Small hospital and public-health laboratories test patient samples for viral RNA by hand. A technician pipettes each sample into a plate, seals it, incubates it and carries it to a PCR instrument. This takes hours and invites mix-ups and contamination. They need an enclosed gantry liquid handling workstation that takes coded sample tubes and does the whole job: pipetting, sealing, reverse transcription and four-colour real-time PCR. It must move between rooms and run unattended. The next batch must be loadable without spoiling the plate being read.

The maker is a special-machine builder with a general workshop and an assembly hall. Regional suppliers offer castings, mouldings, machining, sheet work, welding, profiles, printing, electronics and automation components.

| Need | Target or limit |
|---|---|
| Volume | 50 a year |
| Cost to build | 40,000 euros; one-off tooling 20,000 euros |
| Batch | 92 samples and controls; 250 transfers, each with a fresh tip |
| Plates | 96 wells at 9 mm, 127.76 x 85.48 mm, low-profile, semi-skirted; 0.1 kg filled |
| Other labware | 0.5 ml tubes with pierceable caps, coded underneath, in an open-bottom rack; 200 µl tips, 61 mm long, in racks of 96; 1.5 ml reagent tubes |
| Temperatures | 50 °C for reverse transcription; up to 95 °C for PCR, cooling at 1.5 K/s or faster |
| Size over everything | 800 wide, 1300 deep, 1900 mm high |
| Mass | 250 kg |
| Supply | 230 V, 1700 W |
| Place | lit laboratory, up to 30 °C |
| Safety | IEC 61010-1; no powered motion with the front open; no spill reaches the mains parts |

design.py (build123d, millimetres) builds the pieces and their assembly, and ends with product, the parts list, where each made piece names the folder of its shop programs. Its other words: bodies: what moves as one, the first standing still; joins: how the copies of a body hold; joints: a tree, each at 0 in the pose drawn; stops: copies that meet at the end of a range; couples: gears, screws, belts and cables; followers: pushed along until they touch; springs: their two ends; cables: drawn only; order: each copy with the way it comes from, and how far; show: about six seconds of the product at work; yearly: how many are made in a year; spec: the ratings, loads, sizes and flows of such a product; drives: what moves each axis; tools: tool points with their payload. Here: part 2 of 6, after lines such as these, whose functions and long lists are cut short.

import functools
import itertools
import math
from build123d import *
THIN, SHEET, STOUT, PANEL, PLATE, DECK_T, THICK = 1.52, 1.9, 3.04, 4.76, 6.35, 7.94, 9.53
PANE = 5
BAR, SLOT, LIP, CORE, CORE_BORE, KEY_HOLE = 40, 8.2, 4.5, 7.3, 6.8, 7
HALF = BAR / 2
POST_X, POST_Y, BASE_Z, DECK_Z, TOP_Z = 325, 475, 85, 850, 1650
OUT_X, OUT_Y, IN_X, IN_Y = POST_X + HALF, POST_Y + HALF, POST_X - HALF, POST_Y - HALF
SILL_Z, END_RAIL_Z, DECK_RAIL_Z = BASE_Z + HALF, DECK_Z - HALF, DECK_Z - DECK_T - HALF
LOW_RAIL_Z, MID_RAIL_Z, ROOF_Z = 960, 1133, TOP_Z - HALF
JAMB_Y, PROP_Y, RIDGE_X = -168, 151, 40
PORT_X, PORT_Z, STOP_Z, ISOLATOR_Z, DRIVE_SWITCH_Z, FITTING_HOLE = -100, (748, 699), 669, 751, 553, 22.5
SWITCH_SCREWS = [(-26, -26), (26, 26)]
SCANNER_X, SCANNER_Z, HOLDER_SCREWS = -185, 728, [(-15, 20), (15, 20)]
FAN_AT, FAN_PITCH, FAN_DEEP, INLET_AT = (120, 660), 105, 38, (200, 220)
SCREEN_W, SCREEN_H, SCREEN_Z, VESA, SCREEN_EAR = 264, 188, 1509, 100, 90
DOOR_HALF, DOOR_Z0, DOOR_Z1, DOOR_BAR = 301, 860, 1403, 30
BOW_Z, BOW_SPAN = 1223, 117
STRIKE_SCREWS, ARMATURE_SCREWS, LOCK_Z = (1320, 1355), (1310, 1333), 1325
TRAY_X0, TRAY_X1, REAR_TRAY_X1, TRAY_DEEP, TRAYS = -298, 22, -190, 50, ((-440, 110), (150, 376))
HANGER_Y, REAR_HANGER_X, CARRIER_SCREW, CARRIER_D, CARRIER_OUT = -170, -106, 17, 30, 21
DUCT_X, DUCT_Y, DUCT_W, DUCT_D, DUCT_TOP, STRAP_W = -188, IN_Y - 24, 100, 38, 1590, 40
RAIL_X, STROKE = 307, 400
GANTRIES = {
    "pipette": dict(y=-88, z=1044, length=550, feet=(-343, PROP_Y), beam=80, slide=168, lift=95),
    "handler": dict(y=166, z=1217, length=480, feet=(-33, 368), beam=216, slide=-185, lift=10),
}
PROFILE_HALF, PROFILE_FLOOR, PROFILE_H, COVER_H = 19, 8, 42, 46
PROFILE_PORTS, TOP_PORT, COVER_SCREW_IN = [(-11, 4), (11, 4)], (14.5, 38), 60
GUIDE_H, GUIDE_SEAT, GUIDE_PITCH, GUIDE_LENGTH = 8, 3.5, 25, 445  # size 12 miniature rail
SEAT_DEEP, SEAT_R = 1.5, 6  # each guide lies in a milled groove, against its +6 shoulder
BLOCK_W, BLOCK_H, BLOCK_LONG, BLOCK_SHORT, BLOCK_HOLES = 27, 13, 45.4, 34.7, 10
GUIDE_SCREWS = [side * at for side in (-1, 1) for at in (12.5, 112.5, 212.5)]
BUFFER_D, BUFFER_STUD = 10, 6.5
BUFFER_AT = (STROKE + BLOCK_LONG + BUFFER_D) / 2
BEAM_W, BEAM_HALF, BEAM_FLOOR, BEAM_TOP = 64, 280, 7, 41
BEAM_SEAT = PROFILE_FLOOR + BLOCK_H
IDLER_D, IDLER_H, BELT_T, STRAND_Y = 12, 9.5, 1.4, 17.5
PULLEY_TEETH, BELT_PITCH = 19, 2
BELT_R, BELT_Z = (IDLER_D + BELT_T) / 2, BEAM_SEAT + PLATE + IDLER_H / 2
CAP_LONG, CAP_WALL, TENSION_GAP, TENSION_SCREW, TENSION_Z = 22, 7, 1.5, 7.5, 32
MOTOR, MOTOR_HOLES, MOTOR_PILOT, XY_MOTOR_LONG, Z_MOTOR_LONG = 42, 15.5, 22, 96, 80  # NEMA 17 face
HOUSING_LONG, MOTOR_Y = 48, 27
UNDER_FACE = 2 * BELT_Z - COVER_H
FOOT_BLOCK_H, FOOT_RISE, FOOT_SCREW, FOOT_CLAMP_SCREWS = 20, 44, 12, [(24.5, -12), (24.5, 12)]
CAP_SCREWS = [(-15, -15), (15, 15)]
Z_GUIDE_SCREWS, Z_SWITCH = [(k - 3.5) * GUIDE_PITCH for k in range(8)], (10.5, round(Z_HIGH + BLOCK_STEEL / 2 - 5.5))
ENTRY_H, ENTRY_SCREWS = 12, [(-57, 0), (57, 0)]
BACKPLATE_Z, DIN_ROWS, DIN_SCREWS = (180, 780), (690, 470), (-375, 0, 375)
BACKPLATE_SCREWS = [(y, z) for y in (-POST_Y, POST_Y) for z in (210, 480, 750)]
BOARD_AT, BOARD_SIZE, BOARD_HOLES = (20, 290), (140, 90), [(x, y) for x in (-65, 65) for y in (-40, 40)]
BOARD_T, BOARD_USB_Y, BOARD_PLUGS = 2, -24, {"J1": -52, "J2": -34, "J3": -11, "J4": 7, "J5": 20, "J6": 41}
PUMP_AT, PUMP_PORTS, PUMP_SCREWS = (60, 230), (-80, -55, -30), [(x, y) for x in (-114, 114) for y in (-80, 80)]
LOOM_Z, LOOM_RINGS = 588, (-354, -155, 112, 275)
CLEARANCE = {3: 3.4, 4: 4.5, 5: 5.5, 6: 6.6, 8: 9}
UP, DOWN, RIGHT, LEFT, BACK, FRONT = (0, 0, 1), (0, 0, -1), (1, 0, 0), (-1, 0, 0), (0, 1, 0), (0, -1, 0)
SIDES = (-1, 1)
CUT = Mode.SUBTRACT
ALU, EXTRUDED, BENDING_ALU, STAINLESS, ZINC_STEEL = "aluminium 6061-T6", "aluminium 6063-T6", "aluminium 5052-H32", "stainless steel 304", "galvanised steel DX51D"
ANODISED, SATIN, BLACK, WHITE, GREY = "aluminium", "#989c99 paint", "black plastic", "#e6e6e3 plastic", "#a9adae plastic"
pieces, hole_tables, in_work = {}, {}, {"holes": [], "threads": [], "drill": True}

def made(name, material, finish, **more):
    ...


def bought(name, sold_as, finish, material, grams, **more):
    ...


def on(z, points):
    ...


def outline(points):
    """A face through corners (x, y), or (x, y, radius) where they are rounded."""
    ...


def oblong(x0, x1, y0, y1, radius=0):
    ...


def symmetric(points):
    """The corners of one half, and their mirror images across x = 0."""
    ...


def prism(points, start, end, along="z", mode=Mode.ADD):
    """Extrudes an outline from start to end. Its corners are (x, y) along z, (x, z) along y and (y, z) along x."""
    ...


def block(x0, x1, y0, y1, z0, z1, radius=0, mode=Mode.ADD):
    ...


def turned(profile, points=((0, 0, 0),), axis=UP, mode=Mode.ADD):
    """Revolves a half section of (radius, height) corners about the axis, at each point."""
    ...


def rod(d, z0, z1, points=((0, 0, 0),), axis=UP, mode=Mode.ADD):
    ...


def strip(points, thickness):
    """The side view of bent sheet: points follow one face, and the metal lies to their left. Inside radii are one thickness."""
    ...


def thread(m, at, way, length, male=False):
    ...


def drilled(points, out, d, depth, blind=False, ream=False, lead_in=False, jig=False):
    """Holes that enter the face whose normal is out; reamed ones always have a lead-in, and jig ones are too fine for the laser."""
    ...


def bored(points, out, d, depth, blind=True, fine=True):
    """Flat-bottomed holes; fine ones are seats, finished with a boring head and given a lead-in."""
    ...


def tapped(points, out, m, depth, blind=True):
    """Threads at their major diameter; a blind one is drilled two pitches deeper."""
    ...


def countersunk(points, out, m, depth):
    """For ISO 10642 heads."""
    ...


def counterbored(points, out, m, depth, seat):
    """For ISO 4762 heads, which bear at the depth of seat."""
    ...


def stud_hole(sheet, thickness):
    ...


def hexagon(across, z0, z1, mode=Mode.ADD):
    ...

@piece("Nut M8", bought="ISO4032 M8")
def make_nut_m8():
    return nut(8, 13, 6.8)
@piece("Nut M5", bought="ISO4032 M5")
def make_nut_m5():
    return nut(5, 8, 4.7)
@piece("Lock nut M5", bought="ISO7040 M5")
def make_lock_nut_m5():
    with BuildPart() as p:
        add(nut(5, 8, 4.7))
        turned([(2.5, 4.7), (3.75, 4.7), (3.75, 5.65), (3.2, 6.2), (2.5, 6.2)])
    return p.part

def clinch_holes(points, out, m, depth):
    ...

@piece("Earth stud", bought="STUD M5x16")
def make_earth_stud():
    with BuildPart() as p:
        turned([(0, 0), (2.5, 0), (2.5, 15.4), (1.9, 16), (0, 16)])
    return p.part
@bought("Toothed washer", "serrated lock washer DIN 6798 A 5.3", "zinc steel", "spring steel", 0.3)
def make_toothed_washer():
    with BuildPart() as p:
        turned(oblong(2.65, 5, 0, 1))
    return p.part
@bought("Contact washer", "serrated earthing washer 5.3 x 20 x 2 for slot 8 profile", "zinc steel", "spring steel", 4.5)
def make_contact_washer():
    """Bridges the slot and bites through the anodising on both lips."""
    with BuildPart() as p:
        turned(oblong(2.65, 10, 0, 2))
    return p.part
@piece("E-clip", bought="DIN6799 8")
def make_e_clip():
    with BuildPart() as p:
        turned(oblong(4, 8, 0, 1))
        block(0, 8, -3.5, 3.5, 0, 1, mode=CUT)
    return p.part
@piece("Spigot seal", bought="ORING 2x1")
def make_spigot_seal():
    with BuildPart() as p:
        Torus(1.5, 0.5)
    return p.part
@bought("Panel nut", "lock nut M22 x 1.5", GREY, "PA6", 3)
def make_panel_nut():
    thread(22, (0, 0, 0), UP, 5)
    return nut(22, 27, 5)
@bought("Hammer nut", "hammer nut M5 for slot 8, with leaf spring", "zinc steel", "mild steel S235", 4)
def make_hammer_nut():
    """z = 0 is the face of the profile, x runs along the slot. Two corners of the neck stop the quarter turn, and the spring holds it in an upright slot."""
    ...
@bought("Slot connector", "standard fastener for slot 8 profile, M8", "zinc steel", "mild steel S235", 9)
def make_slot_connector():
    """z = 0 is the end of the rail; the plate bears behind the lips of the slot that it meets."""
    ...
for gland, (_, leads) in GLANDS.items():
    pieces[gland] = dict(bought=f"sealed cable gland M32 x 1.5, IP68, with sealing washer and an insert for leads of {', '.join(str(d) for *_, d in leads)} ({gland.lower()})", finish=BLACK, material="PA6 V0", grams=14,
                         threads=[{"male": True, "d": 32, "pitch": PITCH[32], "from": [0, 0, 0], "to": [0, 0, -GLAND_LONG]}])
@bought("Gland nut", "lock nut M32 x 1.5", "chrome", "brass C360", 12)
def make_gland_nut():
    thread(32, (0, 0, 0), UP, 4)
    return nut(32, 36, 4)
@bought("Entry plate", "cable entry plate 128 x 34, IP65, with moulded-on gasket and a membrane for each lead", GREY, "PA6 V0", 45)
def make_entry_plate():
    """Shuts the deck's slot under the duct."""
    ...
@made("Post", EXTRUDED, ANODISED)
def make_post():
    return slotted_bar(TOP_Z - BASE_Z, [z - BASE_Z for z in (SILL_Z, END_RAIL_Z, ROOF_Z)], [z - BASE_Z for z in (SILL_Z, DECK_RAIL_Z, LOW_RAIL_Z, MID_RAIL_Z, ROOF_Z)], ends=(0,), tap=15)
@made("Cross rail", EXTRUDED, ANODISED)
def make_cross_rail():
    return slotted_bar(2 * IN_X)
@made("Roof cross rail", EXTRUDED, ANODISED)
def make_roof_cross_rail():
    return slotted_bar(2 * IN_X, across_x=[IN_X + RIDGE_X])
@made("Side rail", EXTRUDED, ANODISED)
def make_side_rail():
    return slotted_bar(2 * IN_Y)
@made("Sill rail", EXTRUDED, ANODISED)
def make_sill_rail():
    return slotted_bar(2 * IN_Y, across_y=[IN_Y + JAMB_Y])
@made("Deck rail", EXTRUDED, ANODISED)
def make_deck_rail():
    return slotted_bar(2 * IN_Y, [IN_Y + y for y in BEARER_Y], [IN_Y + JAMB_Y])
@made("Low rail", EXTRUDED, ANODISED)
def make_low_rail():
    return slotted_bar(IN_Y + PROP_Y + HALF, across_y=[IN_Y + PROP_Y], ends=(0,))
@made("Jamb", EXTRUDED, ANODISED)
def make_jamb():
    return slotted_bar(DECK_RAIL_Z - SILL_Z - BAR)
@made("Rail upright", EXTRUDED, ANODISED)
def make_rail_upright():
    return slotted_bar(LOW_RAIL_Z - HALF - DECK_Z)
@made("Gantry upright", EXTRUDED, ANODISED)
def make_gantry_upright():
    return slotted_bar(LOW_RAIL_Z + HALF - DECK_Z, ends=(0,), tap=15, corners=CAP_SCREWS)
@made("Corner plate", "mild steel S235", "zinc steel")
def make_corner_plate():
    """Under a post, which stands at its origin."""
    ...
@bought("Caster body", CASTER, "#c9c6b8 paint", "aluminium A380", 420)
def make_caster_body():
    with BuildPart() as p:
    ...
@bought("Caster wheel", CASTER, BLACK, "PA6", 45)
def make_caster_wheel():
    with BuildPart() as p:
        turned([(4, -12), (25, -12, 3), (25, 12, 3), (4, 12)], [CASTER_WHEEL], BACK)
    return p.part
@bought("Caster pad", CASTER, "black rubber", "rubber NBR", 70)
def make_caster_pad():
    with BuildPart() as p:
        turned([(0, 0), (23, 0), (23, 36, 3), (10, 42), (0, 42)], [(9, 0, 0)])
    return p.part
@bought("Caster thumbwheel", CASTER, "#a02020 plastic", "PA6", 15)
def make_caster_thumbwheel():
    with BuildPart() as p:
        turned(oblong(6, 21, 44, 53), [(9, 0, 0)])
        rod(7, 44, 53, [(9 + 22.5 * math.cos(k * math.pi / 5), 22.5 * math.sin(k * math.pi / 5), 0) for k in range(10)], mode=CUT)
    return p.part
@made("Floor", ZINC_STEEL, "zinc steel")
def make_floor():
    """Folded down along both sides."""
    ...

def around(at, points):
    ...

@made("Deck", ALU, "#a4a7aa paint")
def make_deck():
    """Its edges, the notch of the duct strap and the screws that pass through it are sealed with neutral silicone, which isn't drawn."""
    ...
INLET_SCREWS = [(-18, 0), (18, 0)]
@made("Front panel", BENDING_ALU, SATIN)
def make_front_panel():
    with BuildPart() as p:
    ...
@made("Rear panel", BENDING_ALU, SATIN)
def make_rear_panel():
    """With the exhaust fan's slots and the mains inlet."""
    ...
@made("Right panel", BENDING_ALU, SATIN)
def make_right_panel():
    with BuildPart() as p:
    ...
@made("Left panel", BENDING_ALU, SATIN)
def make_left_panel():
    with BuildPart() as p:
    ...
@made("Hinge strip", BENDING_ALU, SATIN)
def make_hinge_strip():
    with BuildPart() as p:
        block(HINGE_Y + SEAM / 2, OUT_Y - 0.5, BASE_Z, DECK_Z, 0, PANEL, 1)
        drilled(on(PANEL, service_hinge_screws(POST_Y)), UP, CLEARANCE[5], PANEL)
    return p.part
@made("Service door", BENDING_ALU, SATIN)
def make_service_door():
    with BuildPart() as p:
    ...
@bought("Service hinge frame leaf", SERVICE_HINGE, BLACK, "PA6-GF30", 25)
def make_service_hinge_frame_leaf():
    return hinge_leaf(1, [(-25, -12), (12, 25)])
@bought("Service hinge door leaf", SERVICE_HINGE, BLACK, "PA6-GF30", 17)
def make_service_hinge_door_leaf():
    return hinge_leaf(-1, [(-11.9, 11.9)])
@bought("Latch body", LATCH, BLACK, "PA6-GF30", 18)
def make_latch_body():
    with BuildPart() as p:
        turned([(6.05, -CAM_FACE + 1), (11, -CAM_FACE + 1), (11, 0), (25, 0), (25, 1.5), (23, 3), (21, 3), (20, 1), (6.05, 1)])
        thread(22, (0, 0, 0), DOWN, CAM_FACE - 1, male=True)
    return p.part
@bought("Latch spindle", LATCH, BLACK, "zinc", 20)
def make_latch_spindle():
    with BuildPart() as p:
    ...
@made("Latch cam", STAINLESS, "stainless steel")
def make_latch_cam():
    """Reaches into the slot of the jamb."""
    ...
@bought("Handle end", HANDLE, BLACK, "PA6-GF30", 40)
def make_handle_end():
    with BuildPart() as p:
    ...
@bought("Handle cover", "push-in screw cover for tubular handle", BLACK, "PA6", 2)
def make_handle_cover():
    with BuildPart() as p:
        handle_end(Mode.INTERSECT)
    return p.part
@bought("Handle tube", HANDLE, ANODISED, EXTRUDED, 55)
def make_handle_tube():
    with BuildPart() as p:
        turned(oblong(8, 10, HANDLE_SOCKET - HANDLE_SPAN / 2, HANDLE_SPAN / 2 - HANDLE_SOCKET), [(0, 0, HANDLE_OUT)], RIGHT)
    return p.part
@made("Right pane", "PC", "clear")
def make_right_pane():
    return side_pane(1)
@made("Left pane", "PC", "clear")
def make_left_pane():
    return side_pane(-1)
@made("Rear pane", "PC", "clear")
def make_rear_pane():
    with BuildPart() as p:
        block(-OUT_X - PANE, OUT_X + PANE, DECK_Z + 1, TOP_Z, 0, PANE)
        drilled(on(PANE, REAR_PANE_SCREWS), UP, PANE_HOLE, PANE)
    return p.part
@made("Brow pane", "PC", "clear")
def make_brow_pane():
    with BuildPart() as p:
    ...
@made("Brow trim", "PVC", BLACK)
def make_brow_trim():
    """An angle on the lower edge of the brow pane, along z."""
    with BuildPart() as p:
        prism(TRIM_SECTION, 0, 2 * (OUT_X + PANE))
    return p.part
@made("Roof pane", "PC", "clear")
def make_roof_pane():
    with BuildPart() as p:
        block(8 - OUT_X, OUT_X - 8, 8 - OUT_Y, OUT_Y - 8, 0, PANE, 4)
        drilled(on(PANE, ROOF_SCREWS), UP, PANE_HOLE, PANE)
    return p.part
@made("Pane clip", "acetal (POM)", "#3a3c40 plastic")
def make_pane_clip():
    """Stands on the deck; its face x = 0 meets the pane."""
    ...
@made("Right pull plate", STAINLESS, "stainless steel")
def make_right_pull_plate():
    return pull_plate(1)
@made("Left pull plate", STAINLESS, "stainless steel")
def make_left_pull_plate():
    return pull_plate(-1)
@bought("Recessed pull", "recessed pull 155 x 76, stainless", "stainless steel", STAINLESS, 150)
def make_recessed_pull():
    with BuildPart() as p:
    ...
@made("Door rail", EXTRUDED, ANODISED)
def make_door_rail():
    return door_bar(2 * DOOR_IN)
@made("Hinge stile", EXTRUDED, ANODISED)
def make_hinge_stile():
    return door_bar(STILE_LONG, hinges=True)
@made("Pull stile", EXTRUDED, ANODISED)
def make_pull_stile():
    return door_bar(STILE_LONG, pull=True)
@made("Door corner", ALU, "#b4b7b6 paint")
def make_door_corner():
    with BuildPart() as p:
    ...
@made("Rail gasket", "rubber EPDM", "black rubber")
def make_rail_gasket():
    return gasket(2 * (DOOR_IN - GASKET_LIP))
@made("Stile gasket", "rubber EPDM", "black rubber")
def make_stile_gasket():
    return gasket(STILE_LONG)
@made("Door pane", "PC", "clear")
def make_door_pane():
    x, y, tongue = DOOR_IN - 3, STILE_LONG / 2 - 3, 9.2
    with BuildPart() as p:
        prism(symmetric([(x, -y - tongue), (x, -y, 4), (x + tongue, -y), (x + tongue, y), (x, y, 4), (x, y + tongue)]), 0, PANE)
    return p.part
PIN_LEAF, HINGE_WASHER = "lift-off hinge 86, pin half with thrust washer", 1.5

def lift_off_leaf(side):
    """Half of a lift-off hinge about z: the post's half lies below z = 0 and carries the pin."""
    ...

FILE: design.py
@bought("Hinge pin leaf", PIN_LEAF, ANODISED, ALU, 30)
def make_hinge_pin_leaf():
    return lift_off_leaf(-1)


@bought("Hinge washer", PIN_LEAF, BLACK, "acetal (POM)", 0.2)
def make_hinge_washer():
    with BuildPart() as p:
        turned(oblong(3, 6.5, -HINGE_WASHER, 0))
    return p.part


@bought("Hinge socket leaf", "lift-off hinge 86, socket half", ANODISED, ALU, 25)
def make_hinge_socket_leaf():
    return lift_off_leaf(1)


@bought("Bow handle", "bow handle 117, M5 inserts", BLACK, "PA6-GF30", 45)
def make_bow_handle():
    """Its feet stand on z = 0, along y."""
    half = BOW_SPAN / 2
    with BuildPart() as p:
        prism(symmetric([(half - 8, 31, 9), (half - 7, 0), (half + 8, 0), (half + 5, 42, 18)]), -9, 9, "x")
        fillet([e for e in p.edges() if abs(abs(e.center().X) - 9) < 0.01 and e.center().Z > 0.1], 4)
        tapped([(0, side * half, 0) for side in SIDES], DOWN, 5, 12)
    return p.part


ARMATURE_X = 234


@made("Strike plate", "mild steel S235", "black paint")
def make_strike_plate():
    """Behind the pull stile, drawn as seen from the front; it bears the lock's 500 N."""
    with BuildPart() as p:
        prism([(220, 1270, 2), (266, 1270, 2), (266, 1304, 3), (298, 1304, 2), (298, 1376, 2), (220, 1376, 2)], 0, PANEL)
        drilled([(DOOR_HALF - DOOR_BAR / 2, z, PANEL) for z in STRIKE_SCREWS], UP, CLEARANCE[5], PANEL)
        drilled([(ARMATURE_X, z, PANEL) for z in ARMATURE_SCREWS], UP, CLEARANCE[4], PANEL)
    return p.part


@bought("Lock armature", "coded armature for magnetic guard lock", BLACK, "mild steel S235", 140)
def make_lock_armature():
    with BuildPart() as p:
        block(-12, 26, 0, 10, -28, 28, 2)
        tapped([(0, 0, z - LOCK_Z) for z in ARMATURE_SCREWS], FRONT, 4, 6.5)
    return p.part


@bought("Guard lock", "magnetic guard lock 24 V 6 W, 500 N, 30 N catch without power, two safety outputs, door signal, M5 inserts", BLACK, "PBT-GF30 V0", 520)
def make_guard_lock():
    """Its pole face is y = 0, its mounting face x = 0."""
    with BuildPart() as p:
        block(-40, 0, 0, 62, -48, 48, 3)
        rod(14, 48, 62, [(-20, 45, 0)])
        tapped([(0, 36, z) for z in (-18, 18)], RIGHT, 5, 11)
    return p.part


LOCK_X, LOCK_ANGLE = 262, (76.2, 76.2, PLATE)


@made("Lock bracket", ALU, "black paint")
def make_lock_bracket():
    """z = 0 lies on the post's rear face, x = 0 on the lock."""
    leg, _, wall = LOCK_ANGLE
    with BuildPart() as p:
        prism([(0, 0), (leg, 0), (leg, wall), (wall, wall), (wall, leg), (0, leg)], -30, 30, "y")
        drilled([(POST_X - LOCK_X, y, wall) for y in (-18, 18)], UP, CLEARANCE[5], wall)
        drilled([(0, y, 36 + PANEL) for y in (-18, 18)], LEFT, CLEARANCE[5], wall)
    return p.part


# ---------------------------------------------------------------- under the roof

TRAY_SCREW_IN, TRAY_TOP = 30, TRAY_DEEP - SHEET
TRAY_WALL = [(4 - OUT_X, TRAY_TOP), (TRAY_X0, TRAY_TOP), (TRAY_X0, 0)]


HANGER_SCREWS, HANGER_DROP, REAR_HANGER_END = (14, 34), 64, (-20, 79)


@made("Front tray", BENDING_ALU, "#9c9ca2 paint")
def make_front_tray():
    """Hangs between the left roof rail and the ridge rail; z = 0 is its underside."""
    length, hanger = TRAYS[0][1] - TRAYS[0][0], HANGER_Y - TRAYS[0][0]
    with BuildPart() as p:
        prism(strip([*TRAY_WALL, (TRAY_X1, 0), (TRAY_X1, TRAY_TOP), (RIDGE_X + HALF - 2, TRAY_TOP)], SHEET), 0, length, "y")
        drilled([(x, y, TRAY_DEEP) for x in (-POST_X, RIDGE_X) for y in (TRAY_SCREW_IN, length - TRAY_SCREW_IN)], UP, CLEARANCE[5], SHEET)
        drilled([(RIDGE_X, hanger + y, TRAY_DEEP) for y in HANGER_SCREWS], UP, CLEARANCE[5], SHEET)
        drilled([(x, 265 + 22 * k, SHEET) for x in (-130, -106) for k in range(4)], UP, 9, SHEET)
        drilled(on(SHEET, [*[(x, y) for x in (-8, -268) for y in (100, 230, 360, 490)], (-48, 142), (-69, 142), (-225, 314)]), UP, 5, SHEET)
        prism(oblong(hanger - 45, hanger + 3, 13, 35, 6), TRAY_X1 - SHEET, TRAY_X1, "x", CUT)
    return p.part


@made("Rear tray", BENDING_ALU, "#9c9ca2 paint")
def make_rear_tray():
    """Hangs from the left roof rail."""
    length = TRAYS[1][1] - TRAYS[1][0]
    with BuildPart() as p:
        prism(strip([*TRAY_WALL, (REAR_TRAY_X1, 0), (REAR_TRAY_X1, 20)], SHEET), 0, length, "y")
        drilled([(-POST_X, y, TRAY_DEEP) for y in (TRAY_SCREW_IN, length - TRAY_SCREW_IN)], UP, CLEARANCE[5], SHEET)
    return p.part


@made("Carrier hanger", STAINLESS, "stainless steel")
def make_carrier_hanger():
    """z = 0 lies under the ridge rail, and +z hangs down."""
    with BuildPart() as p:
        prism(strip([(-44, 0), (0, 0), (0, HANGER_DROP + 12)], SHEET), -15, 31, "x")
        drilled([(0, -y, SHEET) for y in HANGER_SCREWS], UP, CLEARANCE[5], SHEET)
        drilled([(8 + side * CARRIER_SCREW, 0, HANGER_DROP) for side in SIDES], BACK, CLEARANCE[4], SHEET)
    return p.part


@made("Rear hanger", STAINLESS, "stainless steel")
def make_rear_hanger():
    """z = 0 lies on the rear roof rail, and y is up. It holds the handler's carrier 39 behind the farthest place of its Z motor."""
    down, out = REAR_HANGER_END
    with BuildPart() as p:
        prism(strip([(0, out + 25), (0, 0), (44, 0)], SHEET), down - 12, 14, "y")
        prism([(-12, -1), (-12, out - 31, 4), (down - 13, out - 31), (down - 13, -1)], -1, 45, "x", CUT)
        drilled([(x, 0, SHEET) for x in HANGER_SCREWS], UP, CLEARANCE[5], SHEET)
        drilled([(0, down, out + side * CARRIER_SCREW) for side in SIDES], LEFT, CLEARANCE[4], SHEET)
    return p.part


@bought("Carrier end", "end bracket for three-axis cable carrier 30, M4 inserts", BLACK, "PA6-GF30", 25)
def make_carrier_end():
    """Its back is y = 0; the carrier runs along z."""
    with BuildPart() as p:
        prism([(-23, 0), (23, 0), (23, 41, 20), (-23, 41, 20)], -12, 12)
        rod(CARRIER_D + 1, -12, 12, [(0, CARRIER_OUT, 0)], mode=CUT)
        tapped([(side * CARRIER_SCREW, 0, 0) for side in SIDES], FRONT, 4, 8)
    return p.part


DUCT_SCREWS = (1000, 1350)


@bought("Cable duct", "slotted trunking 100 x 40 with lid", "#8b9090 plastic", "PVC", 520)
def make_cable_duct():
    """z = 0 is the deck; it begins just over the entry plate."""
    with BuildPart() as p:
        block(-DUCT_W / 2, DUCT_W / 2, -DUCT_D, 0, ENTRY_H + 1, DUCT_TOP - DECK_Z, 2)
        block(2 - DUCT_W / 2, DUCT_W / 2 - 2, 2 - DUCT_D, -2, 0, DUCT_TOP - DECK_Z, mode=CUT)
        with Locations(*[(0, -DUCT_D / 2, z) for z in range(20, DUCT_TOP - DECK_Z - 10, 20)]):
            Box(DUCT_W, 22, 7, mode=CUT)
        drilled([(0, 0, z - DECK_Z) for z in DUCT_SCREWS], BACK, CLEARANCE[4], 2)
        drilled([(0, -DUCT_D, z - DECK_Z) for z in DUCT_SCREWS], FRONT, 10, 2)
    return p.part


@made("Duct strap", BENDING_ALU, ANODISED)
def make_duct_strap():
    """Carries the duct, between the rear deck rail and the rear roof rail."""
    with BuildPart() as p:
        block(-STRAP_W / 2, STRAP_W / 2, END_RAIL_Z - 12, ROOF_Z + 12, 0, STOUT, 3)
        drilled([(0, z, STOUT) for z in (END_RAIL_Z, ROOF_Z)], UP, CLEARANCE[5], STOUT)
        clinch_holes([(0, z, STOUT) for z in DUCT_SCREWS], UP, 4, STOUT)
    return p.part


# ---------------------------------------------------------------- controls; z = 0 lies on the panel or pane

PANEL_PC = "panel PC 10 inch with touch screen, 24 V 30 W, VESA 100"
VESA_SCREWS = [(x * VESA / 2, y * VESA / 2) for x in SIDES for y in SIDES]
SCREEN_CLIP_AT, SCREEN_CLIP_SCREW = (SCREEN_W / 2 - 15, SCREEN_H / 2 - 6), 5.5
HOOK, HOOK_NECK, HOOK_WIDE = 3, (-14, -18), 5


def hook(play=0.0, longer=0):
    """The side view of a screen clip's hook, or of its slot."""
    front, back, toe = HOOK_NECK[0] + longer + play, HOOK_NECK[1], HOOK_NECK[1] - HOOK - play
    return [(0, front), (-HOOK - play, front), (-HOOK - play, toe), (play - HOOK / 2, toe), (play - HOOK / 2, back), (0, back)]


@bought("Panel PC", PANEL_PC, ANODISED, ALU, 1700)
def make_panel_pc():
    w, h, deep = SCREEN_W / 2, SCREEN_H / 2, PANE + BAR
    with BuildPart() as p:
        block(-w, w, -h, h, 0.3, 6, 4)
        block(6 - w, w - 6, 6 - h, h - 6, -deep, 0.3, 4)
        block(7 - w, w - 7, 7 - h, h - 7, 4, 6, mode=CUT)
        with Locations(*[(side * (w - 6), y, -deep + 14) for side in SIDES for y in range(-76, 66, 8)]):
            Box(8, 4, 28, mode=CUT)
        for x in (-SCREEN_CLIP_AT[0], SCREEN_CLIP_AT[0]):
            for end in SIDES:
                prism([(end * (SCREEN_CLIP_AT[1] + y), z - PANE) for y, z in hook(0.1, HOOK)], x - HOOK_WIDE / 2 - 0.1, x + HOOK_WIDE / 2 + 0.1, "x", CUT)
        tapped(on(-deep, VESA_SCREWS), DOWN, 4, 9)
    return p.part


@bought("Screen surround", PANEL_PC, "#1b1c1e plastic", "PC-ABS", 60)
def make_screen_surround():
    """The glass is bonded into its recess, with 1 mm of room all round."""
    with BuildPart() as p:
        block(7 - SCREEN_W / 2, SCREEN_W / 2 - 7, 7 - SCREEN_H / 2, SCREEN_H / 2 - 7, 4, 5.8)
        block(-109, 109, -69, 69, 4.7, 6, mode=CUT)
    return p.part


@bought("Screen", PANEL_PC, "#55595b plastic", "glass", 140)
def make_screen():
    with BuildPart() as p:
        block(-108, 108, -68, 68, 4.7, 5.8)
    return p.part


@bought("Screen clip", "mounting clip M4 for panel PC", "zinc steel", "steel DC01", 6)
def make_screen_clip():
    """Hooks into the PC's case, which is y = 0; its screw bears on the back of the pane, z = 0, and so keeps it hooked."""
    with BuildPart() as p:
        prism([(0, -4), (9, -4, 2), (9, -9, 2), (2, -20), (0, -20)], -5, 5, "x")
        prism(hook(), -HOOK_WIDE / 2, HOOK_WIDE / 2, "x")
        tapped([(0, SCREEN_CLIP_SCREW, -4)], UP, 4, 14, blind=False)
    return p.part


@made("Screen bracket", BENDING_ALU, ANODISED)
def make_screen_bracket():
    """VESA 100 plate behind the front roof rail, as seen from the front."""
    rail = ROOF_Z - SCREEN_Z
    with BuildPart() as p:
        prism(symmetric([(62, -62, 4), (SCREEN_EAR + 14, rail - 40, 4), (SCREEN_EAR + 14, rail + 14, 4), (SCREEN_EAR - 18, rail + 14, 4), (SCREEN_EAR - 18, rail - 40, 4)]), 0, STOUT)
        drilled(on(STOUT, VESA_SCREWS), UP, CLEARANCE[4], STOUT)
        drilled([(side * SCREEN_EAR, rail, STOUT) for side in SIDES], UP, CLEARANCE[5], STOUT)
    return p.part


@bought("Sounder", "panel sounder 24 V 0.5 W, M22", "#d5d7d6 plastic", "PC", 25)
def make_sounder():
    with BuildPart() as p:
        turned([(0, -30), (9, -30), (9, -16), (11, -16), (11, 0), (20, 0), (20, 4, 2), (13, 7), (0, 7)])
        rod(2.6, 3, 7, [(5 * (i + j / 2), 4.3 * j, 0) for i in range(-2, 3) for j in range(-2, 3) if abs(i + j) < 3], mode=CUT)
        thread(22, (0, 0, 0), DOWN, 16, male=True)
    return p.part


ISOLATOR, DRIVE_SWITCH = "rotary isolator switch 230 V 25 A, two poles, padlockable", "rotary cam switch 24 V, two channels, padlockable"


def switch_body():
    with BuildPart() as p:
        block(-33, 33, -33, 33, 0, 9, 4)
        block(-20, 20, -20, 20, -62, 0, 3)
        rod(8.1, -10, 9, mode=CUT)
        counterbored(on(9, SWITCH_SCREWS), UP, 4, 9, 5)
    return p.part


def switch_knob():
    with BuildPart() as p:
        turned([(0, -9), (4, -9), (4, 9.1), (31, 9.1), (31, 26, 2), (25, 26), (24, 16), (0, 16)])
        rod(14, 16, 27, [(35.5 * math.cos((k + 0.5) * math.pi / 6), 35.5 * math.sin((k + 0.5) * math.pi / 6), 0) for k in range(12)], mode=CUT)
        prism([(-33, 16), (-33, 40, 3), (8, 40, 6), (24, 26), (24, 16)], -6.5, 6.5, "x")
    return p.part


@bought("Isolator", ISOLATOR, "#e0a800 plastic", "PA6 V0", 140)
def make_isolator():
    return switch_body()


@bought("Isolator knob", ISOLATOR, "#8c1c22 plastic", "PA6 V0", 35)
def make_isolator_knob():
    return switch_knob()


@bought("Drive switch", DRIVE_SWITCH, BLACK, "PA6 V0", 140)
def make_drive_switch():
    return switch_body()


@bought("Drive switch knob", DRIVE_SWITCH, BLACK, "PA6 V0", 35)
def make_drive_switch_knob():
    return switch_knob()


@bought("USB port", "USB-A panel socket, M22", "chrome", "zinc", 30)
def make_usb_port():
    with BuildPart() as p:
        turned([(0, -26), (9, -26), (9, -16), (11, -16), (11, 0), (15, 0), (15, 3), (12, 3), (12, 10), (0, 10)])
        block(-6, 6, -2.25, 2.25, -1, 10, mode=CUT)  # USB type A
        thread(22, (0, 0, 0), DOWN, 16, male=True)
    return p.part


@bought("Port cap", "push-on cap for USB panel socket, with tether", GREY, "aluminium 6061-T6", 7)
def make_port_cap():
    with BuildPart() as p:
        turned([(12, 0), (14, 0), (14, 12, 1.5), (3.5, 12), (3.5, 15, 1), (0, 15), (0, 9), (12, 9)])
        turned(oblong(13.4, 14, 0, 1), [(0, 0, z) for z in (3, 6.5)], mode=CUT)
    return p.part


@bought("USB plug", "USB-A plug of the scanner's lead", BLACK, "PVC", 8)
def make_usb_plug():
    with BuildPart() as p:
        block(-6, 6, -2.25, 2.25, -1, 10)
        block(-8.5, 8.5, -5, 5, 10, 38, 3)
        turned([(0, 38), (4.5, 38), (3, 52), (0, 52)])
    return p.part


STOP_COLLAR_T, STOP_DEEP = 1.5, 40


@bought("Stop collar", "yellow collar 60 for emergency stop button M22", "#e0a800 plastic", "PA6", 4)
def make_stop_collar():
    with BuildPart() as p:
        turned(oblong(FITTING_HOLE / 2, 30, 0, STOP_COLLAR_T))
    return p.part


@bought("Stop button", "one-piece emergency stop button, mushroom head 40, twist to release, two positively opening contacts 24 V, M22", "#a02020 plastic", "PA6 V0", 40)
def make_stop_button():
    """Its flange clamps the collar on the panel."""
    with BuildPart() as p:
        turned([(0, -STOP_DEEP), (9, -STOP_DEEP), (9, -16), (11, -16), (11, STOP_COLLAR_T), (14, STOP_COLLAR_T), (14, 12), (20, 16), (20, 26, 4), (0, 30)])
        thread(22, (0, 0, 0), DOWN, 16, male=True)
    return p.part


@bought("Mains inlet", "IEC C14 mains inlet with filter and 10 A fuse, 250 V", BLACK, "PA6 V0", 60)
def make_mains_inlet():
    with BuildPart() as p:
        block(-22, 22, -17, 17, 0, 3, 4)
        block(-14, 14, -16, 16, -54, 0, 2)
        prism(symmetric([(12, -4), (12, 7), (7, 12.3)]), -14, 3, mode=CUT)
        block(-12, 12, -14, -6, 2, 3, mode=CUT)  # fuse drawer
        for x, y in ((-7, 2), (7, 2), (0, 6)):
            block(x - 1, x + 1, y - 2, y + 2, -14, -1)
        countersunk(on(3, INLET_SCREWS), UP, 3, 3)
    return p.part


def fan(size, deep, pitch, screw, threaded):
    """Frame, hub and blades, standing on z = 0."""
    with BuildPart() as p:
        block(-size / 2, size / 2, -size / 2, size / 2, 0, deep, size / 24)
        rod(0.95 * size, 0, deep, mode=CUT)
        rod(0.36 * size, 1, deep - 1)
        for k in range(7):
            with Locations(Rot(0, 0, k * 360 / 7) * Pos(0.31 * size, 0, 0.55 * deep) * Rot(35, 0, 0)):
                Box(0.28 * size, 0.2 * size, 1.2)
        block(0.5 - size / 2, size / 2 - 0.5, -size / 40, size / 40, 0, deep / 8)
        corners = [(x * pitch / 2, y * pitch / 2, deep) for x in SIDES for y in SIDES]
        tapped(corners, UP, screw, deep, blind=False) if threaded else drilled(corners, UP, CLEARANCE[screw], deep)
    return p.part


@bought("Cabinet fan", "fan 120 x 38, 24 V 14 W, M4 inserts", BLACK, "PBT-GF30 V0", 290)
def make_cabinet_fan():
    return fan(120, FAN_DEEP, FAN_PITCH, 4, True)


# The scanner hangs nose to the panel. Its frame: z up from the holder's cradle, -y out from the panel.
SCANNER = "hand-held 2D code scanner with foot, USB 5 V 2 W"
SCANNER_FOOT = Plane((0, -70, -140), x_dir=RIGHT, z_dir=(0, -math.sin(math.radians(24)), math.cos(math.radians(24))))

SCANNER_SLOT, TRIGGER = oblong(-9, 9, 0, 46, 8), [(-68, -44), (-59, -44, 2), (-47, -20, 2), (-62, -20)]
BOOT_AT, BOOT_WAY, BOOT_LONG = (0, -117, -104), (0, -0.8, -0.6), 50


def sculpt(rows, base=Plane.XY):
    """Lofts level sections: (height, from y, to y, width)."""
    loft([base.offset(z) * outline(oblong(-w / 2, w / 2, y0, y1, 0.44 * min(w, y1 - y0))) for z, y0, y1, w in rows])


@bought("Scanner crown", SCANNER, WHITE, "PC-ABS", 35)
def make_scanner_crown():
    rows = [(22, -112, -16, 68), (30, -109, -17, 66), (38, -100, -19, 58), (44, -84, -24, 44), (47, -66, -32, 24)]
    with BuildPart() as p:
        sculpt(rows, Plane.XY.offset(0.8))
        block(-17, 17, -102, -64, 30, 50, 10, Mode.INTERSECT)  # the raised lens of the read light
        sculpt(rows)
        block(-8, 8, -60, -38, 46, 47, 4, CUT)  # window
    return p.part


@bought("Scanner bumper", SCANNER, "black rubber", "TPE", 60)
def make_scanner_bumper():
    with BuildPart() as p:
        sculpt([(0, -108, -18, 62), (8, -113, -14, 69), (15, -114, -14, 71), (22, -113, -15, 70)])
    return p.part


@bought("Scanner grip", SCANNER, WHITE, "PC-ABS", 110)
def make_scanner_grip():
    with BuildPart() as p:
        sculpt([(-136, -124, -84, 38), (-105, -124, -84, 37), (-70, -115, -73, 35), (-40, -105, -61, 35), (-18, -101, -50, 36), (0, -105, -36, 38)])
        sculpt([(7, -66, 68, 70), (16, -65, 66, 68), (26, -61, 58, 58), (32, -54, 44, 42)], SCANNER_FOOT)
        extrude(SCANNER_FOOT * outline(SCANNER_SLOT), amount=40, dir=SCANNER_FOOT.z_dir, mode=CUT)
        prism(TRIGGER, -7, 7, "x", CUT)
        rod(11, 0, BOOT_LONG, [BOOT_AT], BOOT_WAY, CUT)
        extrude(SCANNER_FOOT.offset(7) * outline(oblong(-50, 50, -90, 90)), amount=30, dir=-SCANNER_FOOT.z_dir, mode=CUT)
    return p.part


@bought("Scanner sole", SCANNER, "black rubber", "TPE", 45)
def make_scanner_sole():
    with BuildPart() as p:
        sculpt([(0, -65, 65, 66), (3, -68, 69, 72), (7, -68, 69, 72)], SCANNER_FOOT)
        extrude(SCANNER_FOOT * outline(SCANNER_SLOT), amount=7, dir=SCANNER_FOOT.z_dir, mode=CUT)
    return p.part


@bought("Scanner trigger", SCANNER, BLACK, "PC-ABS", 4)
def make_scanner_trigger():
    with BuildPart() as p:
        prism(TRIGGER, -7, 7, "x")
    return p.part


@bought("Scanner boot", SCANNER, "black rubber", "PVC", 4)
def make_scanner_boot():
    with BuildPart() as p:
        turned([(0, 0), (5.5, 0), (5.5, 16), (4, 20), (3, BOOT_LONG), (0, BOOT_LONG)], [BOOT_AT], BOOT_WAY)
        for along in range(26, BOOT_LONG - 2, 5):
            turned(oblong(2.4, 5, along, along + 2), [BOOT_AT], BOOT_WAY, CUT)
    return p.part


@bought("Scanner holder", "wall holder for hand-held scanner", "#25272b plastic", "PC-ABS", 70)
def make_scanner_holder():
    with BuildPart() as p:
        prism([(0, -28), (0, 34), (-8, 34, 3), (-10, 0), (-96, 0, 2), (-96, -8, 4), (-30, -22, 30)], -38, 38, "x")
        prism(oblong(-38, 38, -28, 34, 14), -110, 0, "y", Mode.INTERSECT)
        prism([(-20, -110), (20, -110), (20, -33, 18), (-20, -33, 18)], -30, 1, mode=CUT)
        rod(9, 4, 12, [(x, 0, z) for x, z in HOLDER_SCREWS], FRONT, CUT)
        drilled([(x, -4, z) for x, z in HOLDER_SCREWS], FRONT, CLEARANCE[4], 4)
    return p.part


# ---------------------------------------------------------------- backplate; x runs along the rails, y up, z out


BACKPLATE_NUTS = [*[(y, z) for y in DIN_SCREWS for z in DIN_ROWS], *[(y, LOOM_Z) for y in LOOM_RINGS]]


@made("Backplate", ZINC_STEEL, "zinc steel")
def make_backplate():
    with BuildPart() as p:
        block(5 - OUT_Y, OUT_Y - 5, *BACKPLATE_Z, 0, SHEET, 4)
        drilled(on(SHEET, BACKPLATE_SCREWS), UP, CLEARANCE[5], SHEET)
        clinch_holes(on(SHEET, BACKPLATE_NUTS), UP, 4, SHEET)
        clinch_holes(on(SHEET, around(BOARD_AT, BOARD_HOLES)), UP, 3, SHEET)
        stud_hole("backplate", SHEET)
    return p.part


@bought("DIN rail", "top hat rail EN 60715 35 x 7.5, 800 long", "zinc steel", ZINC_STEEL, 270)
def make_din_rail():
    with BuildPart() as p:
        prism(symmetric([(13.5, 0), (13.5, 6.5), (17.5, 6.5), (17.5, 7.5), (12.5, 7.5), (12.5, 1)]), -400, 400, "x")
        drilled([(x, 0, 1) for x in DIN_SCREWS], UP, CLEARANCE[4], 1)
    return p.part


# name: what is bought, finish, grams, row, place along it, width, height, depth
MODULES = {
    "Pipette Z drive": ("servo drive with logic supply, brake output and clip, 24 V 5 A", "#b9bcbf plastic", 290, 0, -378, 39, 100, 95),
    "Handler Z drive": ("servo drive with logic supply, brake output and clip, 24 V 5 A", "#b9bcbf plastic", 290, 0, -330, 39, 100, 95),
    "Lid driver": ("DC motor driver with torque control, logic supply, brake output and clip, 24 V 5 A", "#4a4d52 plastic", 110, 0, -284, 36, 90, 58),
    "Ejector drive": ("stepper drive with logic supply and clip, 24 V 2 A", "#4a4d52 plastic", 90, 0, -247, 23, 90, 58),
    "Peltier controller": ("thermoelectric controller with two sensor inputs and clip, 48 V 12 A", "#4a4d52 plastic", 260, 0, -192, 70, 90, 58),
    "Network switch": ("Ethernet and USB hub with clip, 24 V 5 W", "#3d5a80 plastic", 350, 0, -118, 60, 100, 80),
    "Supply terminals": ("fused rail terminals with clip, 24 V 32 A", GREY, 220, 0, -25, 110, 60, 50),
    "Drive terminals": ("fused rail terminals with clip, six ways of 6.3 A, 24 V 32 A", GREY, 140, 0, 73, 70, 60, 50),
    "Safety relay": ("two-channel safety relay with two inputs, feedback loop and clip, 24 V 2 W", "#e0c000 plastic", 190, 0, 128, 23, 99, 114),
    "Contactor": ("four-pole contactor with mirror contact and clip, 24 V 3 W coil, 25 A", "#4a4d52 plastic", 300, 0, 171, 45, 70, 75),
    "Breaker": ("circuit breakers with clip, 4 x 230 V 6 A", WHITE, 480, 0, 310, 72, 85, 72),
    "Mains terminals": ("rail terminals with clip, L N PE, 230 V 32 A", GREY, 90, 0, 375, 50, 60, 50),
    "Pipette controller": ("two-axis gantry controller with logic supply and clip, 24 V 6 A", "#b9bcbf plastic", 650, 1, -320, 149, 134, 50),
    "Handler controller": ("two-axis gantry controller with logic supply and clip, 24 V 6 A", "#b9bcbf plastic", 650, 1, -160, 149, 134, 50),
    "Drive supply": ("power supply with clip, 230 V to 24 V 20 A 480 W", ANODISED, 1500, 1, 155, 86, 125, 128),
    "Main supply": ("power supply with clip, 230 V to 24 V 20 A 480 W", ANODISED, 1500, 1, 255, 86, 125, 128),
    "Peltier supply": ("power supply with clip, 230 V to 48 V 12.5 A 600 W", ANODISED, 1600, 1, 355, 86, 125, 128),
}
SECOND_CONTACTOR = 77  # from the first

for module, (sold_as, finish, grams, *_) in MODULES.items():
    pieces[module] = dict(bought=sold_as, finish=finish, material="PC-ABS V0", grams=grams)


@functools.cache
def make_module(name):
    """A case with terminal shoulders, whose foot grips a 35 mm rail."""
    w, h, deep = MODULES[name][5] / 2, MODULES[name][6] / 2, MODULES[name][7]
    with BuildPart() as p:
        prism(symmetric([(h, 3), (h, deep - 10), (h - 12, deep - 10), (h - 12, deep)]), -w, w, "x")
        prism(symmetric([(16.5, 2), (16.5, 6.5), (17.5, 6.5), (17.5, 7.5)]), -w, w, "x", CUT)
        poles = int(w / 8 - 0.5)
        rod(4, deep - 14, deep - 10, [(k * 8, side * (h - 6), 0) for k in range(-poles, poles + 1) for side in SIDES], mode=CUT)
    return p.part


@made("Control board", "FR4", "green plastic")
def make_control_board():
    """Switches heaters, valves, fans, guard lock and sounder."""
    with BuildPart() as p:
        block(-BOARD_SIZE[0] / 2, BOARD_SIZE[0] / 2, -BOARD_SIZE[1] / 2, BOARD_SIZE[1] / 2, 0, BOARD_T)
        drilled(on(BOARD_T, BOARD_HOLES), UP, 3.2, BOARD_T)
    return p.part


@bought("Board spacer", "hexagon spacer M3 x 10, male and female", "brass", "brass C360", 2)
def make_board_spacer():
    with BuildPart() as p:
        hexagon(5.5, 0, 10)
        rod(3, -5, 0)
        tapped([(0, 0, 10)], UP, 3, 6)
        thread(3, (0, 0, 0), DOWN, 5, male=True)
    return p.part


@bought("Earth lug", "ring terminal M5, 2.5 mm2", "brass", "copper", 2)
def make_earth_lug():
    with BuildPart() as p:
        turned(oblong(2.65, 5, 0, 1))
        block(3.5, 16, -2, 2, 0, 1)
        rod(5, 8, 17, [(0, 0, 2.5)], RIGHT)
    return p.part


@bought("Loom ring", "open wiring ring 50 x 60, for M4", GREY, "PA6 V0", 8)
def make_loom_ring():
    with BuildPart() as p:
        prism(oblong(-32, 32, 0, 50, 6), -4, 4, "x")
        prism(oblong(-29.5, 29.5, 3, 47.5, 3.5), -4, 4, "x", CUT)
        block(-4, 4, -6, 6, 45, 50, mode=CUT)
        drilled([(0, 0, 3)], UP, CLEARANCE[4], 3)
    return p.part


@bought("Pressure unit", "pressure and vacuum generator 24 V 19 W, +-0.5 bar, with pump, filter and reservoir", "#c8cbcd plastic", "PC-ABS V0", 2800)
def make_pressure_unit():
    with BuildPart() as p:
        block(-122, 122, -95, 95, 0, 2, 5)
        block(-105, 105, -104, 104, 0, 76, 10)
        rod(10, 76, 88, [(x, 80, 0) for x in PUMP_PORTS])
        drilled(on(2, PUMP_SCREWS), UP, CLEARANCE[4], 2)
    return p.part


# ---------------------------------------------------------------- gantry feet


@made("Adjuster block", ALU, ANODISED)
def make_adjuster_block():
    """The stud stands at its origin, inboard of the support rail's slot."""
    with BuildPart() as p:
        block(-20, 28, -20, 20, 0, FOOT_BLOCK_H)
        tapped([(0, 0, FOOT_BLOCK_H)], UP, 8, FOOT_BLOCK_H, blind=False)
        counterbored([(POST_X - RAIL_X, side * FOOT_SCREW, FOOT_BLOCK_H) for side in SIDES], UP, 5, FOOT_BLOCK_H, 10)
    return p.part


@made("Upright cap", ALU, ANODISED)
def make_upright_cap():
    with BuildPart() as p:
        block(-HALF, HALF, -HALF, HALF, 0, FOOT_BLOCK_H)
        tapped([(0, 0, FOOT_BLOCK_H)], UP, 8, FOOT_BLOCK_H, blind=False)
        counterbored(on(FOOT_BLOCK_H, CAP_SCREWS), UP, 4, FOOT_BLOCK_H, 12)
    return p.part


ADJUSTER = "axial ball joint M8, stainless: ball stud with hexagon 13 in a socket with hexagon 24"
SOCKET_H, STUD_LONG, BALL_R, BALL_Z = 11, 50, 5, -7


@bought("Adjuster socket", ADJUSTER, "stainless steel", "stainless steel 303", 42)
def make_adjuster_socket():
    """Screwed into the plate under the rail; z = 0 is its shoulder."""
    with BuildPart() as p:
        hexagon(24, -SOCKET_H, 0)
        turned([(0, 0), (4, 0), (4, 7.2), (3.2, 8), (0, 8)])
        with Locations((0, 0, BALL_Z)):
            Sphere(BALL_R + 0.03, mode=CUT)
        rod(8.4, -SOCKET_H, BALL_Z, mode=CUT)
        thread(8, (0, 0, 0), UP, 8, male=True)
    return p.part


@bought("Adjuster stud", ADJUSTER, "stainless steel", "stainless steel 303", 20)
def make_adjuster_stud():
    """A spanner turns it with the gantry on, 1.25 a turn, while the ball lets the rail lie flat."""
    with BuildPart() as p:
        turned([(0, -STUD_LONG), (3.2, -STUD_LONG), (4, 0.8 - STUD_LONG), (4, -23), (3.1, -22), (3.1, BALL_Z), (0, BALL_Z)])
        hexagon(13, -19.5, -14)
        with Locations((0, 0, BALL_Z)):
            Sphere(BALL_R)
        thread(8, (0, 0, -STUD_LONG), UP, STUD_LONG - 23, male=True)
    return p.part


@made("Adjuster plate", ALU, ANODISED)
def make_adjuster_plate():
    with BuildPart() as p:
        block(-30, 30, -20, 20, 0, THICK, 1)
        tapped([(0, 0, 0)], DOWN, 8, THICK, blind=False)
        tapped([(side * x, y, THICK) for side in SIDES for x, y in FOOT_CLAMP_SCREWS], UP, 3, THICK, blind=False)
    return p.part


FOOT_CLAMP_H, FOOT_CLAMP_RELIEF = 9, 1
FOOT_CLAMP_SECTION = [(19.2, FOOT_CLAMP_RELIEF), (28, FOOT_CLAMP_RELIEF), (28, 0), (30, 0), (30, FOOT_CLAMP_H), (19.2, FOOT_CLAMP_H), (19.2, 5.5), (17.3, 5.5), (17.3, 2.5), (19.2, 2.5)]


@made("Foot clamp", EXTRUDED, ANODISED)
def make_foot_clamp():
    """A toe clamp: it stands on its heel, so two fifths of the screws' pull go into its nose, in the groove of the X profile."""
    with BuildPart() as p:
        prism(FOOT_CLAMP_SECTION, -20, 20, "y")
        countersunk(on(FOOT_CLAMP_H, FOOT_CLAMP_SCREWS), UP, 3, FOOT_CLAMP_H - FOOT_CLAMP_RELIEF)
    return p.part


# ---------------------------------------------------------------- X rails; +x is outboard

GROOVE = [(PROFILE_HALF, 2.5), (17, 2.5), (17, 6), (PROFILE_HALF, 6)]
PROFILE_SECTION = [(PROFILE_HALF, 0), *GROOVE, (PROFILE_HALF, PROFILE_H), (9, PROFILE_H), (9, 35), (16, 31), (16, PROFILE_FLOOR + SEAT_DEEP, 1),
                   (-PROFILE_HALF, PROFILE_FLOOR + SEAT_DEEP), *[(-x, z) for x, z in reversed(GROOVE)], (-PROFILE_HALF, 0)]
ROOF_LINE = symmetric([(PROFILE_HALF, 44), (16.5, COVER_H)])
COVER_SECTION = [(PROFILE_HALF, PROFILE_H), *ROOF_LINE, (-PROFILE_HALF, 39), (-17, 39), (-17, PROFILE_H)]
COVER_SCREW_X = 12.5


def guide_seat(start, end):
    """The outline of a guide's groove, across and along; it runs out past both ends."""
    return oblong(-7, 6, start - 2 * SEAT_R, end + 2 * SEAT_R, SEAT_R)


def x_profile(length):
    with BuildPart() as p:
        prism(PROFILE_SECTION, -length / 2, length / 2, "y")
        prism(guide_seat(-length / 2, length / 2), PROFILE_FLOOR, PROFILE_FLOOR + SEAT_DEEP, mode=CUT)
        tapped([(0, y, PROFILE_FLOOR) for y in GUIDE_SCREWS], UP, 3, PROFILE_FLOOR, blind=False)
        tapped([(0, side * BUFFER_AT, PROFILE_FLOOR) for side in SIDES], UP, 5, PROFILE_FLOOR, blind=False)
        tapped([(COVER_SCREW_X, side * (length / 2 - COVER_SCREW_IN), PROFILE_H) for side in SIDES], UP, 3, 5)
        for side in SIDES:
            tapped([(x, side * length / 2, z) for x, z in (*PROFILE_PORTS, TOP_PORT)], (0, side, 0), 3, 8)
    return p.part


def x_cover(length):
    with BuildPart() as p:
        prism(COVER_SECTION, 0.3 - length / 2, length / 2 - 0.3, "y")
        countersunk([(COVER_SCREW_X, side * (length / 2 - COVER_SCREW_IN), COVER_H) for side in SIDES], UP, 3, COVER_H - PROFILE_H)
    return p.part


@made("Pipette X profile", EXTRUDED, ANODISED)
def make_pipette_x_profile():
    return x_profile(GANTRIES["pipette"]["length"])


@made("Handler X profile", EXTRUDED, ANODISED)
def make_handler_x_profile():
    return x_profile(GANTRIES["handler"]["length"])


@made("Pipette X cover", "PVC", "#c3c5c4 plastic")
def make_pipette_x_cover():
    return x_cover(GANTRIES["pipette"]["length"])


@made("Handler X cover", "PVC", "#c3c5c4 plastic")
def make_handler_x_cover():
    return x_cover(GANTRIES["handler"]["length"])


LONG_GUIDE, SHORT_GUIDE = "linear guide MGN12H, rail 445, with block", "linear guide MGN12C, rail 199, with block"
GUIDE_SECTION = symmetric([(6, 0), (6, 4.8), (5.2, 5.6), (6, 6.4), (6, GUIDE_H)])


def guide_rail(length, holes):
    with BuildPart() as p:
        prism(GUIDE_SECTION, -length / 2, length / 2, "y")
        counterbored([(0, (k - (holes - 1) / 2) * GUIDE_PITCH, GUIDE_H) for k in range(holes)], UP, 3, GUIDE_H, GUIDE_H - GUIDE_SEAT)
    return p.part


def guide_block(length, pitch):
    with BuildPart() as p:
        prism(oblong(-BLOCK_W / 2, BLOCK_W / 2, 3, BLOCK_H), -length / 2, length / 2, "y")
        prism(symmetric([(6.04, 0), (6.04, 4.82), (5.26, 5.6), (6.04, 6.38), (6.04, GUIDE_H + 0.04)]), -length / 2, length / 2, "y", CUT)
        tapped([(x * BLOCK_HOLES, y * pitch / 2, BLOCK_H) for x in SIDES for y in SIDES], UP, 3, 3.5)
    return p.part


@bought("Guide rail", LONG_GUIDE, "steel", "bearing steel 100Cr6", 290)
def make_guide_rail():
    return guide_rail(GUIDE_LENGTH, 18)


@bought("Guide block", LONG_GUIDE, "steel", "bearing steel 100Cr6", 54)
def make_guide_block():
    return guide_block(BLOCK_LONG, 20)


@bought("Z guide rail", SHORT_GUIDE, "steel", "bearing steel 100Cr6", 130)
def make_z_guide_rail():
    return guide_rail(199, len(Z_GUIDE_SCREWS))


@bought("Z guide block", SHORT_GUIDE, "steel", "bearing steel 100Cr6", 34)
def make_z_guide_block():
    return guide_block(BLOCK_SHORT, 15)


def stop_buffer(stud):
    with BuildPart() as p:
        turned([(0, -stud), (2.5, -stud), (2.5, 0), (BUFFER_D / 2, 0), (BUFFER_D / 2, 10, 1), (0, 10)])
        hexagon(3, 7, 10, CUT)
        thread(5, (0, 0, 0), DOWN, stud, male=True)
    return p.part


@bought("Buffer", "stop buffer 10 x 10, rubber on a steel core, stud M5 with socket", "black rubber", "mild steel S235", 4)
def make_buffer():
    return stop_buffer(BUFFER_STUD)


def end_cap(hand):
    """Closes the front of an X rail, which begins at y = 0, and houses the idler's fork."""
    with BuildPart() as p:
        prism([(-PROFILE_HALF, 0), (PROFILE_HALF, 0), *ROOF_LINE], -CAP_LONG, 0, "y")
        prism(oblong(-11.2, 11.2, 17.5, 41, 3.5), CAP_WALL - CAP_LONG, 0, "y", CUT)
        counterbored([(x, -CAP_LONG, z) for x, z in (*PROFILE_PORTS, (hand * TOP_PORT[0], TOP_PORT[1]))], FRONT, 3, CAP_LONG, 3.5)
        counterbored([(side * TENSION_SCREW, -CAP_LONG, TENSION_Z) for side in SIDES], FRONT, 3, CAP_WALL, 3.5)
        tapped([(0, -CAP_LONG, TENSION_Z)], FRONT, 3, CAP_WALL, blind=False)
        drilled([(-hand * 13, -CAP_LONG, 11)], FRONT, 2.5, 4, blind=True)
    return p.part


@made("Right end cap", ALU, ANODISED)
def make_right_end_cap():
    return end_cap(1)


@made("Left end cap", ALU, ANODISED)
def make_left_end_cap():
    return end_cap(-1)


@made("Idler fork", ALU, ANODISED)
def make_idler_fork():
    """The idler stands at x = y = 0."""
    back, seat = CAP_WALL + TENSION_GAP - CAP_LONG, BEAM_SEAT + PLATE
    with BuildPart() as p:
        prism([(back, BEAM_SEAT), (5, BEAM_SEAT), (5, seat), (back + 5, seat), (back + 5, 37), (back, 37)], -11, 11, "x")
        tapped([(0, 0, seat)], UP, 3, PLATE, blind=False)
        tapped([(side * TENSION_SCREW, back, TENSION_Z) for side in SIDES], FRONT, 3, 5, blind=False)
    return p.part


IDLER = "belt idler 12 x 6 on two ball bearings, bore 3"


@bought("Idler hub", IDLER, "steel", "bearing steel 100Cr6", 2)
def make_idler_hub():
    with BuildPart() as p:
        turned([(1.55, 0), (3.6, 0), (3.6, 0.9), (3, 0.9), (3, IDLER_H - 0.9), (3.6, IDLER_H - 0.9), (3.6, IDLER_H), (1.55, IDLER_H)])
    return p.part


@bought("Idler wheel", IDLER, ANODISED, ALU, 3)
def make_idler_wheel():
    r, top = IDLER_D / 2, IDLER_H - 0.95
    with BuildPart() as p:
        turned([(3.03, 0.95), (r + 1, 0.95), (r + 1, 1.55), (r, 1.55), (r, top - 0.6), (r + 1, top - 0.6), (r + 1, top), (3.03, top)])
    return p.part


MOTOR_SCREWS = [(x * MOTOR_HOLES, y * MOTOR_HOLES) for x in SIDES for y in SIDES]
HOUSING_SEAT, MOTOR_GRIP, UNDER_GRIP = 2.5, 21, 12  # the hanging motor's screws seat below the bores of the rail's screws


def motor_housing(over):
    """Closes the rear of an X rail, which ends at y = 0. The motor stands on top, or hangs in the step underneath.
    A loop of belt goes in through the slot and lies against the bore's wall, where the pulley's flange passes it."""
    face, out, far, grip = (COVER_H, UP, 0, MOTOR_GRIP) if over else (UNDER_FACE, DOWN, COVER_H, UNDER_GRIP)
    through = abs(face - far)
    with BuildPart() as p:
        block(-MOTOR / 2, MOTOR / 2, 0, HOUSING_LONG, 0, COVER_H)
        if not over:
            block(-MOTOR / 2, MOTOR / 2, HOUSING_SEAT, HOUSING_LONG, 0, UNDER_FACE, mode=CUT)
        prism(oblong(-10.5, 10.5, BELT_Z - 5, BELT_Z + 5, 4.5), 0, MOTOR_Y, "y", CUT)
        bored([(0, MOTOR_Y, face)], out, MOTOR_PILOT + 0.05, 2.3)
        bored([(0, MOTOR_Y, face)], out, 21, 25, fine=False)
        counterbored([(x, MOTOR_Y + y, far) for x, y in MOTOR_SCREWS], DOWN if over else UP, 3, through, through - grip)
        for x, z in (*PROFILE_PORTS, TOP_PORT, (-TOP_PORT[0], TOP_PORT[1])):
            if over or z > UNDER_FACE:
                counterbored([(x, HOUSING_LONG, z)], BACK, 3, HOUSING_LONG, HOUSING_LONG - HOUSING_SEAT)
            else:
                drilled([(x, 0, z)], FRONT, CLEARANCE[3], HOUSING_SEAT)
    return p.part


@made("Upper motor housing", ALU, ANODISED)
def make_upper_motor_housing():
    return motor_housing(True)


@made("Lower motor housing", ALU, ANODISED)
def make_lower_motor_housing():
    return motor_housing(False)


XY_MOTOR = "stepper motor NEMA 17, 0.5 N m, 24 V 1.8 A, with optical encoder and index"
Z_MOTOR = "brushless servo motor NEMA 17, 0.08 N m, peak 0.2, 4000 rpm, 24 V 1.8 A, with encoder and spring-applied brake"
SHAFT_FLAT = 2


def motor_case(length, round_plug):
    """Flange on z = 0, body above it, keyed sockets toward +x."""
    def waist(corner, half=MOTOR / 2):
        return symmetric([(half - corner, -half), (half, corner - half), (half, half - corner), (half - corner, half)])

    cap = length - 36
    with BuildPart() as p:
        prism(waist(5, MOTOR / 2 - 0.6), 0, length)  # shows in the two seams
        prism(waist(2), 0, 22)
        prism(waist(5), 22.8, cap - 0.8)
        prism(waist(3), cap, length)
        if round_plug:
            turned([(0, 21), (7, 21), (7, 29), (5, 31), (4, 38), (0, 38)], [(0, 0, length - 13)], RIGHT)
        else:
            block(21, 38, -16, 16, length - 22, length - 5, 2)
        rod(MOTOR_PILOT, -2, 0)
        rod(5.06, -2, 40, mode=CUT)
        tapped(on(0, MOTOR_SCREWS), DOWN, 3, 4.5)
    return p.part


def motor_shaft(out):
    with BuildPart() as p:
        turned([(0, -out), (2, -out), (2.5, 0.5 - out), (2.5, 39.9), (0, 39.9)])
        block(SHAFT_FLAT, 3, -3, 3, -out, -2.4, mode=CUT)
    return p.part


@bought("XY motor", XY_MOTOR, "#b2b4b7 paint", "aluminium A380", 440)
def make_xy_motor():
    return motor_case(XY_MOTOR_LONG, round_plug=False)


@bought("XY motor shaft", XY_MOTOR, "steel", "steel C45", 10)
def make_xy_motor_shaft():
    return motor_shaft(23)


@bought("Z motor", Z_MOTOR, "#b2b4b7 paint", "aluminium A380", 475)
def make_z_motor():
    return motor_case(Z_MOTOR_LONG, round_plug=True)


@bought("Z motor shaft", Z_MOTOR, "steel", "steel C45", 8)
def make_z_motor_shaft():
    return motor_shaft(13)


PULLEY_R, PULLEY_MID, PULLEY_SCREW = PULLEY_TEETH * BELT_PITCH / (2 * math.pi), BELT_Z - COVER_H, -6


@bought("Pulley", "timing pulley GT2, 19 teeth, for 6 mm belt, bore 5", ANODISED, ALU, 6)
def make_pulley():
    """z = 0 is the motor's face."""
    tip, low, high = PULLEY_R - 0.25, PULLEY_MID - 3.6, PULLEY_MID + 3.6
    with BuildPart() as p:
        turned([(2.5, -2.6), (8, -2.6), (8, high), (tip, high), (tip, low), (8, low), (8, low - 1), (2.5, low - 1)])
        rod(1.1, low, high, [((tip - 0.2) * math.cos(k * 2 * math.pi / PULLEY_TEETH), (tip - 0.2) * math.sin(k * 2 * math.pi / PULLEY_TEETH), 0) for k in range(PULLEY_TEETH)], mode=CUT)
        tapped([(8, 0, PULLEY_SCREW)], RIGHT, 3, 7, blind=False)
    return p.part


# ---------------------------------------------------------------- beam and slide

BEAM_SECTION = symmetric([(BEAM_W / 2, BEAM_SEAT - BEAM_FLOOR, 1.5), (BEAM_W / 2, BEAM_TOP, 1), (BEAM_W / 2 - 3, BEAM_TOP, 1), (BEAM_W / 2 - 3, BEAM_SEAT + SEAT_DEEP)])
BEAM_SEATS = [[(along, across, radius) for across, along, radius in guide_seat(-BEAM_HALF, BEAM_HALF)],
              *[oblong(side * 237, side * (BEAM_HALF + 2 * SEAT_R), -28.8, 28.8, SEAT_R) for side in SIDES]]  # for the guide and both beam ends, in one plane
BLOCK_SCREWS = [(x * BLOCK_HOLES, y * BLOCK_HOLES) for x in SIDES for y in SIDES]
